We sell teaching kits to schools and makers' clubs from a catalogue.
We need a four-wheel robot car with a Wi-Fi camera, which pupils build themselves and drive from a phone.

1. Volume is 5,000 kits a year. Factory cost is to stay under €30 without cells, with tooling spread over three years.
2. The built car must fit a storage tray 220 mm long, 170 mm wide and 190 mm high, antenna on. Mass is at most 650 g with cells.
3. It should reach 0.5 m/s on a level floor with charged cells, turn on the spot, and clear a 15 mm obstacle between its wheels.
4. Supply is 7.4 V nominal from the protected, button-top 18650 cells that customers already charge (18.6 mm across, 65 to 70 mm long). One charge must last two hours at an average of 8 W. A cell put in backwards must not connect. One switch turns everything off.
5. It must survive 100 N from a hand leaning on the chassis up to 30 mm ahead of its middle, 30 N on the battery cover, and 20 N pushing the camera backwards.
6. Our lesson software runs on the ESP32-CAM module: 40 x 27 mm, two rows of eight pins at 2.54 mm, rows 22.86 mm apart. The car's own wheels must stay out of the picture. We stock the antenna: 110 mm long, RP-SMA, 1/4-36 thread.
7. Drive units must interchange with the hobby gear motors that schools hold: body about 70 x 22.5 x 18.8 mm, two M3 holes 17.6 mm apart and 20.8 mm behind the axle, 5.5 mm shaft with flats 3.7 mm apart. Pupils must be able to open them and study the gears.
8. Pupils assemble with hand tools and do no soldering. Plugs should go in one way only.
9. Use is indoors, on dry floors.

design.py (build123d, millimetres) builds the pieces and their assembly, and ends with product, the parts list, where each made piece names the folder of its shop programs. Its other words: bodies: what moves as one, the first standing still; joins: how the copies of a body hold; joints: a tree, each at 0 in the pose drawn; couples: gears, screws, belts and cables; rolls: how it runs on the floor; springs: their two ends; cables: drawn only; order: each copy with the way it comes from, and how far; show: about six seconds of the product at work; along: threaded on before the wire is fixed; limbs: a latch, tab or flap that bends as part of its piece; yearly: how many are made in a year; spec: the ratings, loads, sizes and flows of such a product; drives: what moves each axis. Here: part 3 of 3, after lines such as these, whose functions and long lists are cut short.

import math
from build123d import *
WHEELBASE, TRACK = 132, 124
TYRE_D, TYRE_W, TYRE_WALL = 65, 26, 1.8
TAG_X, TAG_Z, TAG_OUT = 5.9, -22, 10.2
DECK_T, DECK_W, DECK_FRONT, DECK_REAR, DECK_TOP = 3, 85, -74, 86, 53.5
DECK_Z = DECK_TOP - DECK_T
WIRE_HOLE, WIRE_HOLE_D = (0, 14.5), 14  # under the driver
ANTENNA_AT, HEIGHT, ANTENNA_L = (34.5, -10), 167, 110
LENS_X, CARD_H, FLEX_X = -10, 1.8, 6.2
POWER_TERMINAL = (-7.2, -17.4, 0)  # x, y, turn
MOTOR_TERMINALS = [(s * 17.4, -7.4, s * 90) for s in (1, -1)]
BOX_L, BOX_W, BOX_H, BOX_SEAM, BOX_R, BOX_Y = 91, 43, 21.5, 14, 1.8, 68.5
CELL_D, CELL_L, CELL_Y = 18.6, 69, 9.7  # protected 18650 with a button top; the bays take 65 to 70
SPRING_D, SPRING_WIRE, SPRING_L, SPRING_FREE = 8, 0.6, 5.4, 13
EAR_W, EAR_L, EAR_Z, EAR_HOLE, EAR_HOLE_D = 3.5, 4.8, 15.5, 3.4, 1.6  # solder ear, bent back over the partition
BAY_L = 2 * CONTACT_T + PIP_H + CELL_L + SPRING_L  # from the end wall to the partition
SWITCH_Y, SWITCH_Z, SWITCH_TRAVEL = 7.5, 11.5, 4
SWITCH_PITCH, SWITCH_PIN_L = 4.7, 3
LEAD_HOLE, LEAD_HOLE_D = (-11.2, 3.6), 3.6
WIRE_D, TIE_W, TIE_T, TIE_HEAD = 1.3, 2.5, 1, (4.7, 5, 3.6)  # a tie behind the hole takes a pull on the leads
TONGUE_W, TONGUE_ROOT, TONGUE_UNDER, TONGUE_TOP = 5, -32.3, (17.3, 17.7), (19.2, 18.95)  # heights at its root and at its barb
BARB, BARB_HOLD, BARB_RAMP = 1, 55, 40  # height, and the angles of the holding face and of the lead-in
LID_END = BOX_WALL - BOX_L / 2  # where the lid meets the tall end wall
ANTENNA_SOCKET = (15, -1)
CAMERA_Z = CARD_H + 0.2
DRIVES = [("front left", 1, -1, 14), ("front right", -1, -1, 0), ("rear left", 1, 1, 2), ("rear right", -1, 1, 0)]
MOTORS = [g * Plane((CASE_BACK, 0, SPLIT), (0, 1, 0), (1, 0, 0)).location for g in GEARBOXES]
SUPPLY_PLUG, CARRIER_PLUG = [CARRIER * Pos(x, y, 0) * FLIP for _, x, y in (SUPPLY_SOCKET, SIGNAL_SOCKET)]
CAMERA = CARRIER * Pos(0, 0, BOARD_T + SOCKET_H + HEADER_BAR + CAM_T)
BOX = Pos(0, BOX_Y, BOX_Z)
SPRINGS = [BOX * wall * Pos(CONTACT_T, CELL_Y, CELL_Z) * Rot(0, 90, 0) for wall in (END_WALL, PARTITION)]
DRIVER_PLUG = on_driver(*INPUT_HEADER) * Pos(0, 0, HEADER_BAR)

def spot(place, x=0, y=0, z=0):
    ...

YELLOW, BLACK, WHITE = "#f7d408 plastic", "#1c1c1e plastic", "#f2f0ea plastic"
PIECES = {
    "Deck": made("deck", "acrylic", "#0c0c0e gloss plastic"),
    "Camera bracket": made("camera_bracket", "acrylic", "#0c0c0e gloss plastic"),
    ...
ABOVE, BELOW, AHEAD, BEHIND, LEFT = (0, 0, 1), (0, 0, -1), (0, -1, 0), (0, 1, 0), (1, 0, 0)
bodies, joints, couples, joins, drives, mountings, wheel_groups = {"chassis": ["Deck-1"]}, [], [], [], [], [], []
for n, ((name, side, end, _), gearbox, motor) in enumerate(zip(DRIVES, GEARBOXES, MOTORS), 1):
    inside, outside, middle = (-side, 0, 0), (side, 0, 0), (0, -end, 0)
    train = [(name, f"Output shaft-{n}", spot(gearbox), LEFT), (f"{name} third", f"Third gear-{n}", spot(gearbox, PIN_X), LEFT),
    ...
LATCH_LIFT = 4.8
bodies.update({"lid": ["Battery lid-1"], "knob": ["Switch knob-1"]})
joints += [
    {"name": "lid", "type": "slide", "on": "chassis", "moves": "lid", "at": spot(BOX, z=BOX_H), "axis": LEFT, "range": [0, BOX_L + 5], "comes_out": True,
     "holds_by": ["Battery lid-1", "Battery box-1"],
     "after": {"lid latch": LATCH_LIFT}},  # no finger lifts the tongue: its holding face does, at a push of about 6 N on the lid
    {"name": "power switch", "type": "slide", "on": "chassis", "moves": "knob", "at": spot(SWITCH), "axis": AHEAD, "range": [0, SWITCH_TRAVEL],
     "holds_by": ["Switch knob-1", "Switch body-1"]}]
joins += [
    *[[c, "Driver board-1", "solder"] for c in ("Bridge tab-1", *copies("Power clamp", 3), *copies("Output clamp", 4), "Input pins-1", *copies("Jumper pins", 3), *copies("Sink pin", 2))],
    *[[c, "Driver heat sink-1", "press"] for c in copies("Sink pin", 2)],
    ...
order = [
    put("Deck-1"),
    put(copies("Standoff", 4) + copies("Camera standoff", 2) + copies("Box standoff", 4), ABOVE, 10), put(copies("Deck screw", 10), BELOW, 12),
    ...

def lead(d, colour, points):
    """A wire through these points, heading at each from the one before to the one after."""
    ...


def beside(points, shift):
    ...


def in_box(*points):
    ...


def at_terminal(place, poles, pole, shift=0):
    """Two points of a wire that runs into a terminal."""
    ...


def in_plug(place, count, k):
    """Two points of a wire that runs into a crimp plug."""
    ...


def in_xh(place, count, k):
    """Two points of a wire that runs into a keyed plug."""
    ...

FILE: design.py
# Rail 7.4 V, 1.1 A running and 4 A stalled: two 18650 cells in series, slide switch in the plus lead, red and black pair of 0.35 mm2
#   to the driver's VS and GND. Each cell's own protection board cuts off at a short and when it is empty; they are charged outside the car.
#   Left motors, in parallel: L298N OUT3 and OUT4, 2 A, four leads from the left terminal.
#   Right motors, in parallel: L298N OUT1 and OUT2, 2 A, four leads from the right terminal.
#   The right drives are the left ones turned round, so the two sides take opposite polarity to drive ahead.
# Rail 5 V, 0.5 A: the driver's 78M05; feeds the bridge's logic and, by a red and brown pair with a keyed plug, the carrier and the camera module.
# Rail 3.3 V, 0.3 A: the module's own regulator; feeds the radio and, through its flex, the camera.
# Signals: IO12, IO13, IO15, IO14 to IN1 to IN4 by the four-wire ribbon, keyed at the carrier. Radio: coaxial lead to the antenna jack.
# The car has no brakes, encoders or stop button; the slide switch cuts everything.
RED, DARK = "#d4202c plastic", "#141414 plastic"
HOLE_Y, HOLE_Z = LEAD_HOLE
EAR_X = LID_END + BAY_L + EAR_HOLE
BATTERY_RUN = [(43, 43, 64), (33, 38.5, 60.5), (24.5, 26.5, 57), (16.5, 11.5, 56), (9, -5, 56.5), (1, -13, 60)]
SUPPLY_RUN = [(5, -16.5, 69.5), (13, -19.5, 66), (19, -29, 65), (17, -40, 66.5), (7, -44, 68), (-4, -44, 71)]
RIBBON_RUN = [(8, -6, 91), (8, -11.5, 92.5), (7, -18, 90), (4, -30, 83), (0, -41, 78), (0, -48.5, 79.8), (1, -55, 84.4)]
cables = [
    lead(0.8, "tin", in_box((EAR_X, CELL_Y, EAR_Z), (EAR_X, SWITCH_Y + 0.7, SWITCH_Z + 2.6), (EAR_X, SWITCH_Y, SWITCH_Z + 0.2))),
    lead(WIRE_D, RED, [*in_box((EAR_X, SWITCH_Y - SWITCH_PITCH - 0.6, SWITCH_Z), (35.6, -1.5, 10.8), (35.6, -5.5, 8), (36.6, -9, 4.8),
                               (40, HOLE_Y + 0.75, HOLE_Z), (43, HOLE_Y + 0.75, HOLE_Z), (46.5, HOLE_Y + 0.75, HOLE_Z)),
                       (51.5, 55, 70.4), (52, 48.5, 67.2), *beside(BATTERY_RUN, (0.3, -0.8, -0.4)), (-7, -16.5, 65.5), (-11.5, -13, 71.5), *at_terminal(POWER_TERMINAL, 3, 0)]),
    lead(WIRE_D, DARK, [*in_box((EAR_X, -CELL_Y, EAR_Z), (35.8, -11.5, 12.8), (35.6, -13.6, 9), (36.6, -13, 5),
                                (40, HOLE_Y - 0.75, HOLE_Z), (43, HOLE_Y - 0.75, HOLE_Z), (46, HOLE_Y - 0.75, HOLE_Z)),
                        (50.2, 53.8, 70.6), (50.4, 49, 68), *beside(BATTERY_RUN, (-0.6, 0.8, 0.4)), (-4.5, -15, 66), (-7.5, -12, 72), *at_terminal(POWER_TERMINAL, 3, 1, -0.7)]),
    lead(WIRE_D, RED, [*at_terminal(POWER_TERMINAL, 3, 2)[::-1], (-0.5, -12.5, 72.5), *SUPPLY_RUN, (-10.5, -48, 78), (-11.2, -55, 84.2), *in_xh(SUPPLY_PLUG, 2, 0)]),
    lead(WIRE_D, "#7a4a3a plastic", [*at_terminal(POWER_TERMINAL, 3, 1, 0.7)[::-1], (-3.5, -13.5, 73.5), *beside(SUPPLY_RUN, (0, 0, 1.4)), (-8.5, -48.5, 78.6), (-8.8, -55, 84.2),
                                     *in_xh(SUPPLY_PLUG, 2, 1)]),
    *[lead(WIRE_D, colour, [*in_plug(DRIVER_PLUG, 4, k)[::-1], *[(x + (k - 1.5) * (2 if i in (0, 6) else 1.4), y, z) for i, (x, y, z) in enumerate(RIBBON_RUN)], *in_xh(CARRIER_PLUG, 4, k)])
      for k, colour in enumerate(("#9a3f86 plastic", "#8c8c90 plastic", WHITE, DARK))],
    lead(1.1, DARK, [spot(CAMERA, ANTENNA_SOCKET[0] + 1.3, ANTENNA_SOCKET[1], -3.4), (22, -80.5, 88), (26, -73, 84), (25.5, -63, 80), (19, -49, 75.5), (13, -39, 71), (7, -30, 61.5),
                     (-1, -16, 55.5), (-0.5, 2, 57.5), (0, 8, 56), (0, 10, 51), (2, 8, 45), (12, 1, 41), (25, -7, 39.5), (32, -9.7, 41), (*ANTENNA_AT, DECK_Z - 4.5)])]
for (_, side, end, _), motor in zip(DRIVES, MOTORS):
    for pole, tag in enumerate((1, -1)):  # a rear drive is the front one turned about its axle, so like tags go to like poles
        x, y, z = spot(motor, tag * TAG_X, TAG_OUT, TAG_Z)
        hx, hy = side * (2.2 + 2 * pole), WIRE_HOLE[1] + end * (3.4 - 2.2 * pole)
        mouth, cage = at_terminal(MOTOR_TERMINALS[side < 0], 2, pole, side * end * 0.7)
        under = [(side * 21, y, z), (side * 10, (y + hy) / 2, z + 2)] if end < 0 else [(side * 18, y, z)]
        cables.append(lead(WIRE_D, (RED, DARK)[tag < 0], [
            (x, y, z), *under, (hx + side * 2, hy + min(end, 0) * 3, 43.5), (hx, hy, DECK_Z + 1.5), (hx + side * 2.5, hy - 0.5, 58.5), (side * 14, (hy + mouth[1]) / 2, 61.5),
            (side * 24, mouth[1], 63.5), (side * 28, mouth[1], 68), (side * 26, mouth[1], 72.5), mouth, cage]))

product = {
    "name": "Four-wheel camera robot car kit",
    "yearly": 5000,
    "pieces": PIECES,
    "bodies": bodies,
    "joins": joins,
    "joints": joints,
    "couples": couples,
    "drives": drives,
    "limbs": [{"name": "lid latch", "of": "Battery lid-1", "box": [[-BOX_L / 2 - 2, -TONGUE_W, TONGUE_UNDER[1] - BARB - 0.2], [TONGUE_ROOT - 0.2, TONGUE_W, TONGUE_TOP[0] + 0.2]],
               "at": spot(BOX, TONGUE_ROOT - 0.2, 0, (TONGUE_UNDER[0] + TONGUE_TOP[0]) / 2), "axis": BEHIND, "range": [0, LATCH_LIFT]}],
    "springs": [{"copy": f"Cell spring-{n}", "from": ["chassis", spot(s)], "to": ["chassis", spot(s, z=SPRING_L)]} for n, s in enumerate(SPRINGS, 1)],
    "rolls": {"along": AHEAD, "wheels": [[drive[0], f"Tyre-{n}"] for n, drive in enumerate(DRIVES, 1)]},
    "cables": cables,
    "order": order,
    "show": [{"move": {"power switch": SWITCH_TRAVEL}, "seconds": 0.6}, {"light": True, "seconds": 0.4},
             {"move": {"roll": 300}, "seconds": 2.5}, {"move": {"roll": 0}, "seconds": 2.5}],
    "spec": {"size": [TRACK + TYRE_W, WHEELBASE + TYRE_D, HEIGHT], "grams": 500,
             "volts": 7.4, "watts": 8, "run_hours": 2,
             "loads": [{"on": "Deck-1", "newtons": 100, "way": BELOW, "at": (0, -30, DECK_TOP)},  # a hand leaning on the car
                       {"on": "Battery lid-1", "newtons": 30, "way": BELOW, "at": spot(BOX, z=BOX_H)},
                       {"on": "Camera body-1", "newtons": 20, "way": BEHIND, "at": spot(CAMERA, LENS_X, 0, CAMERA_Z + 6)}]},
}
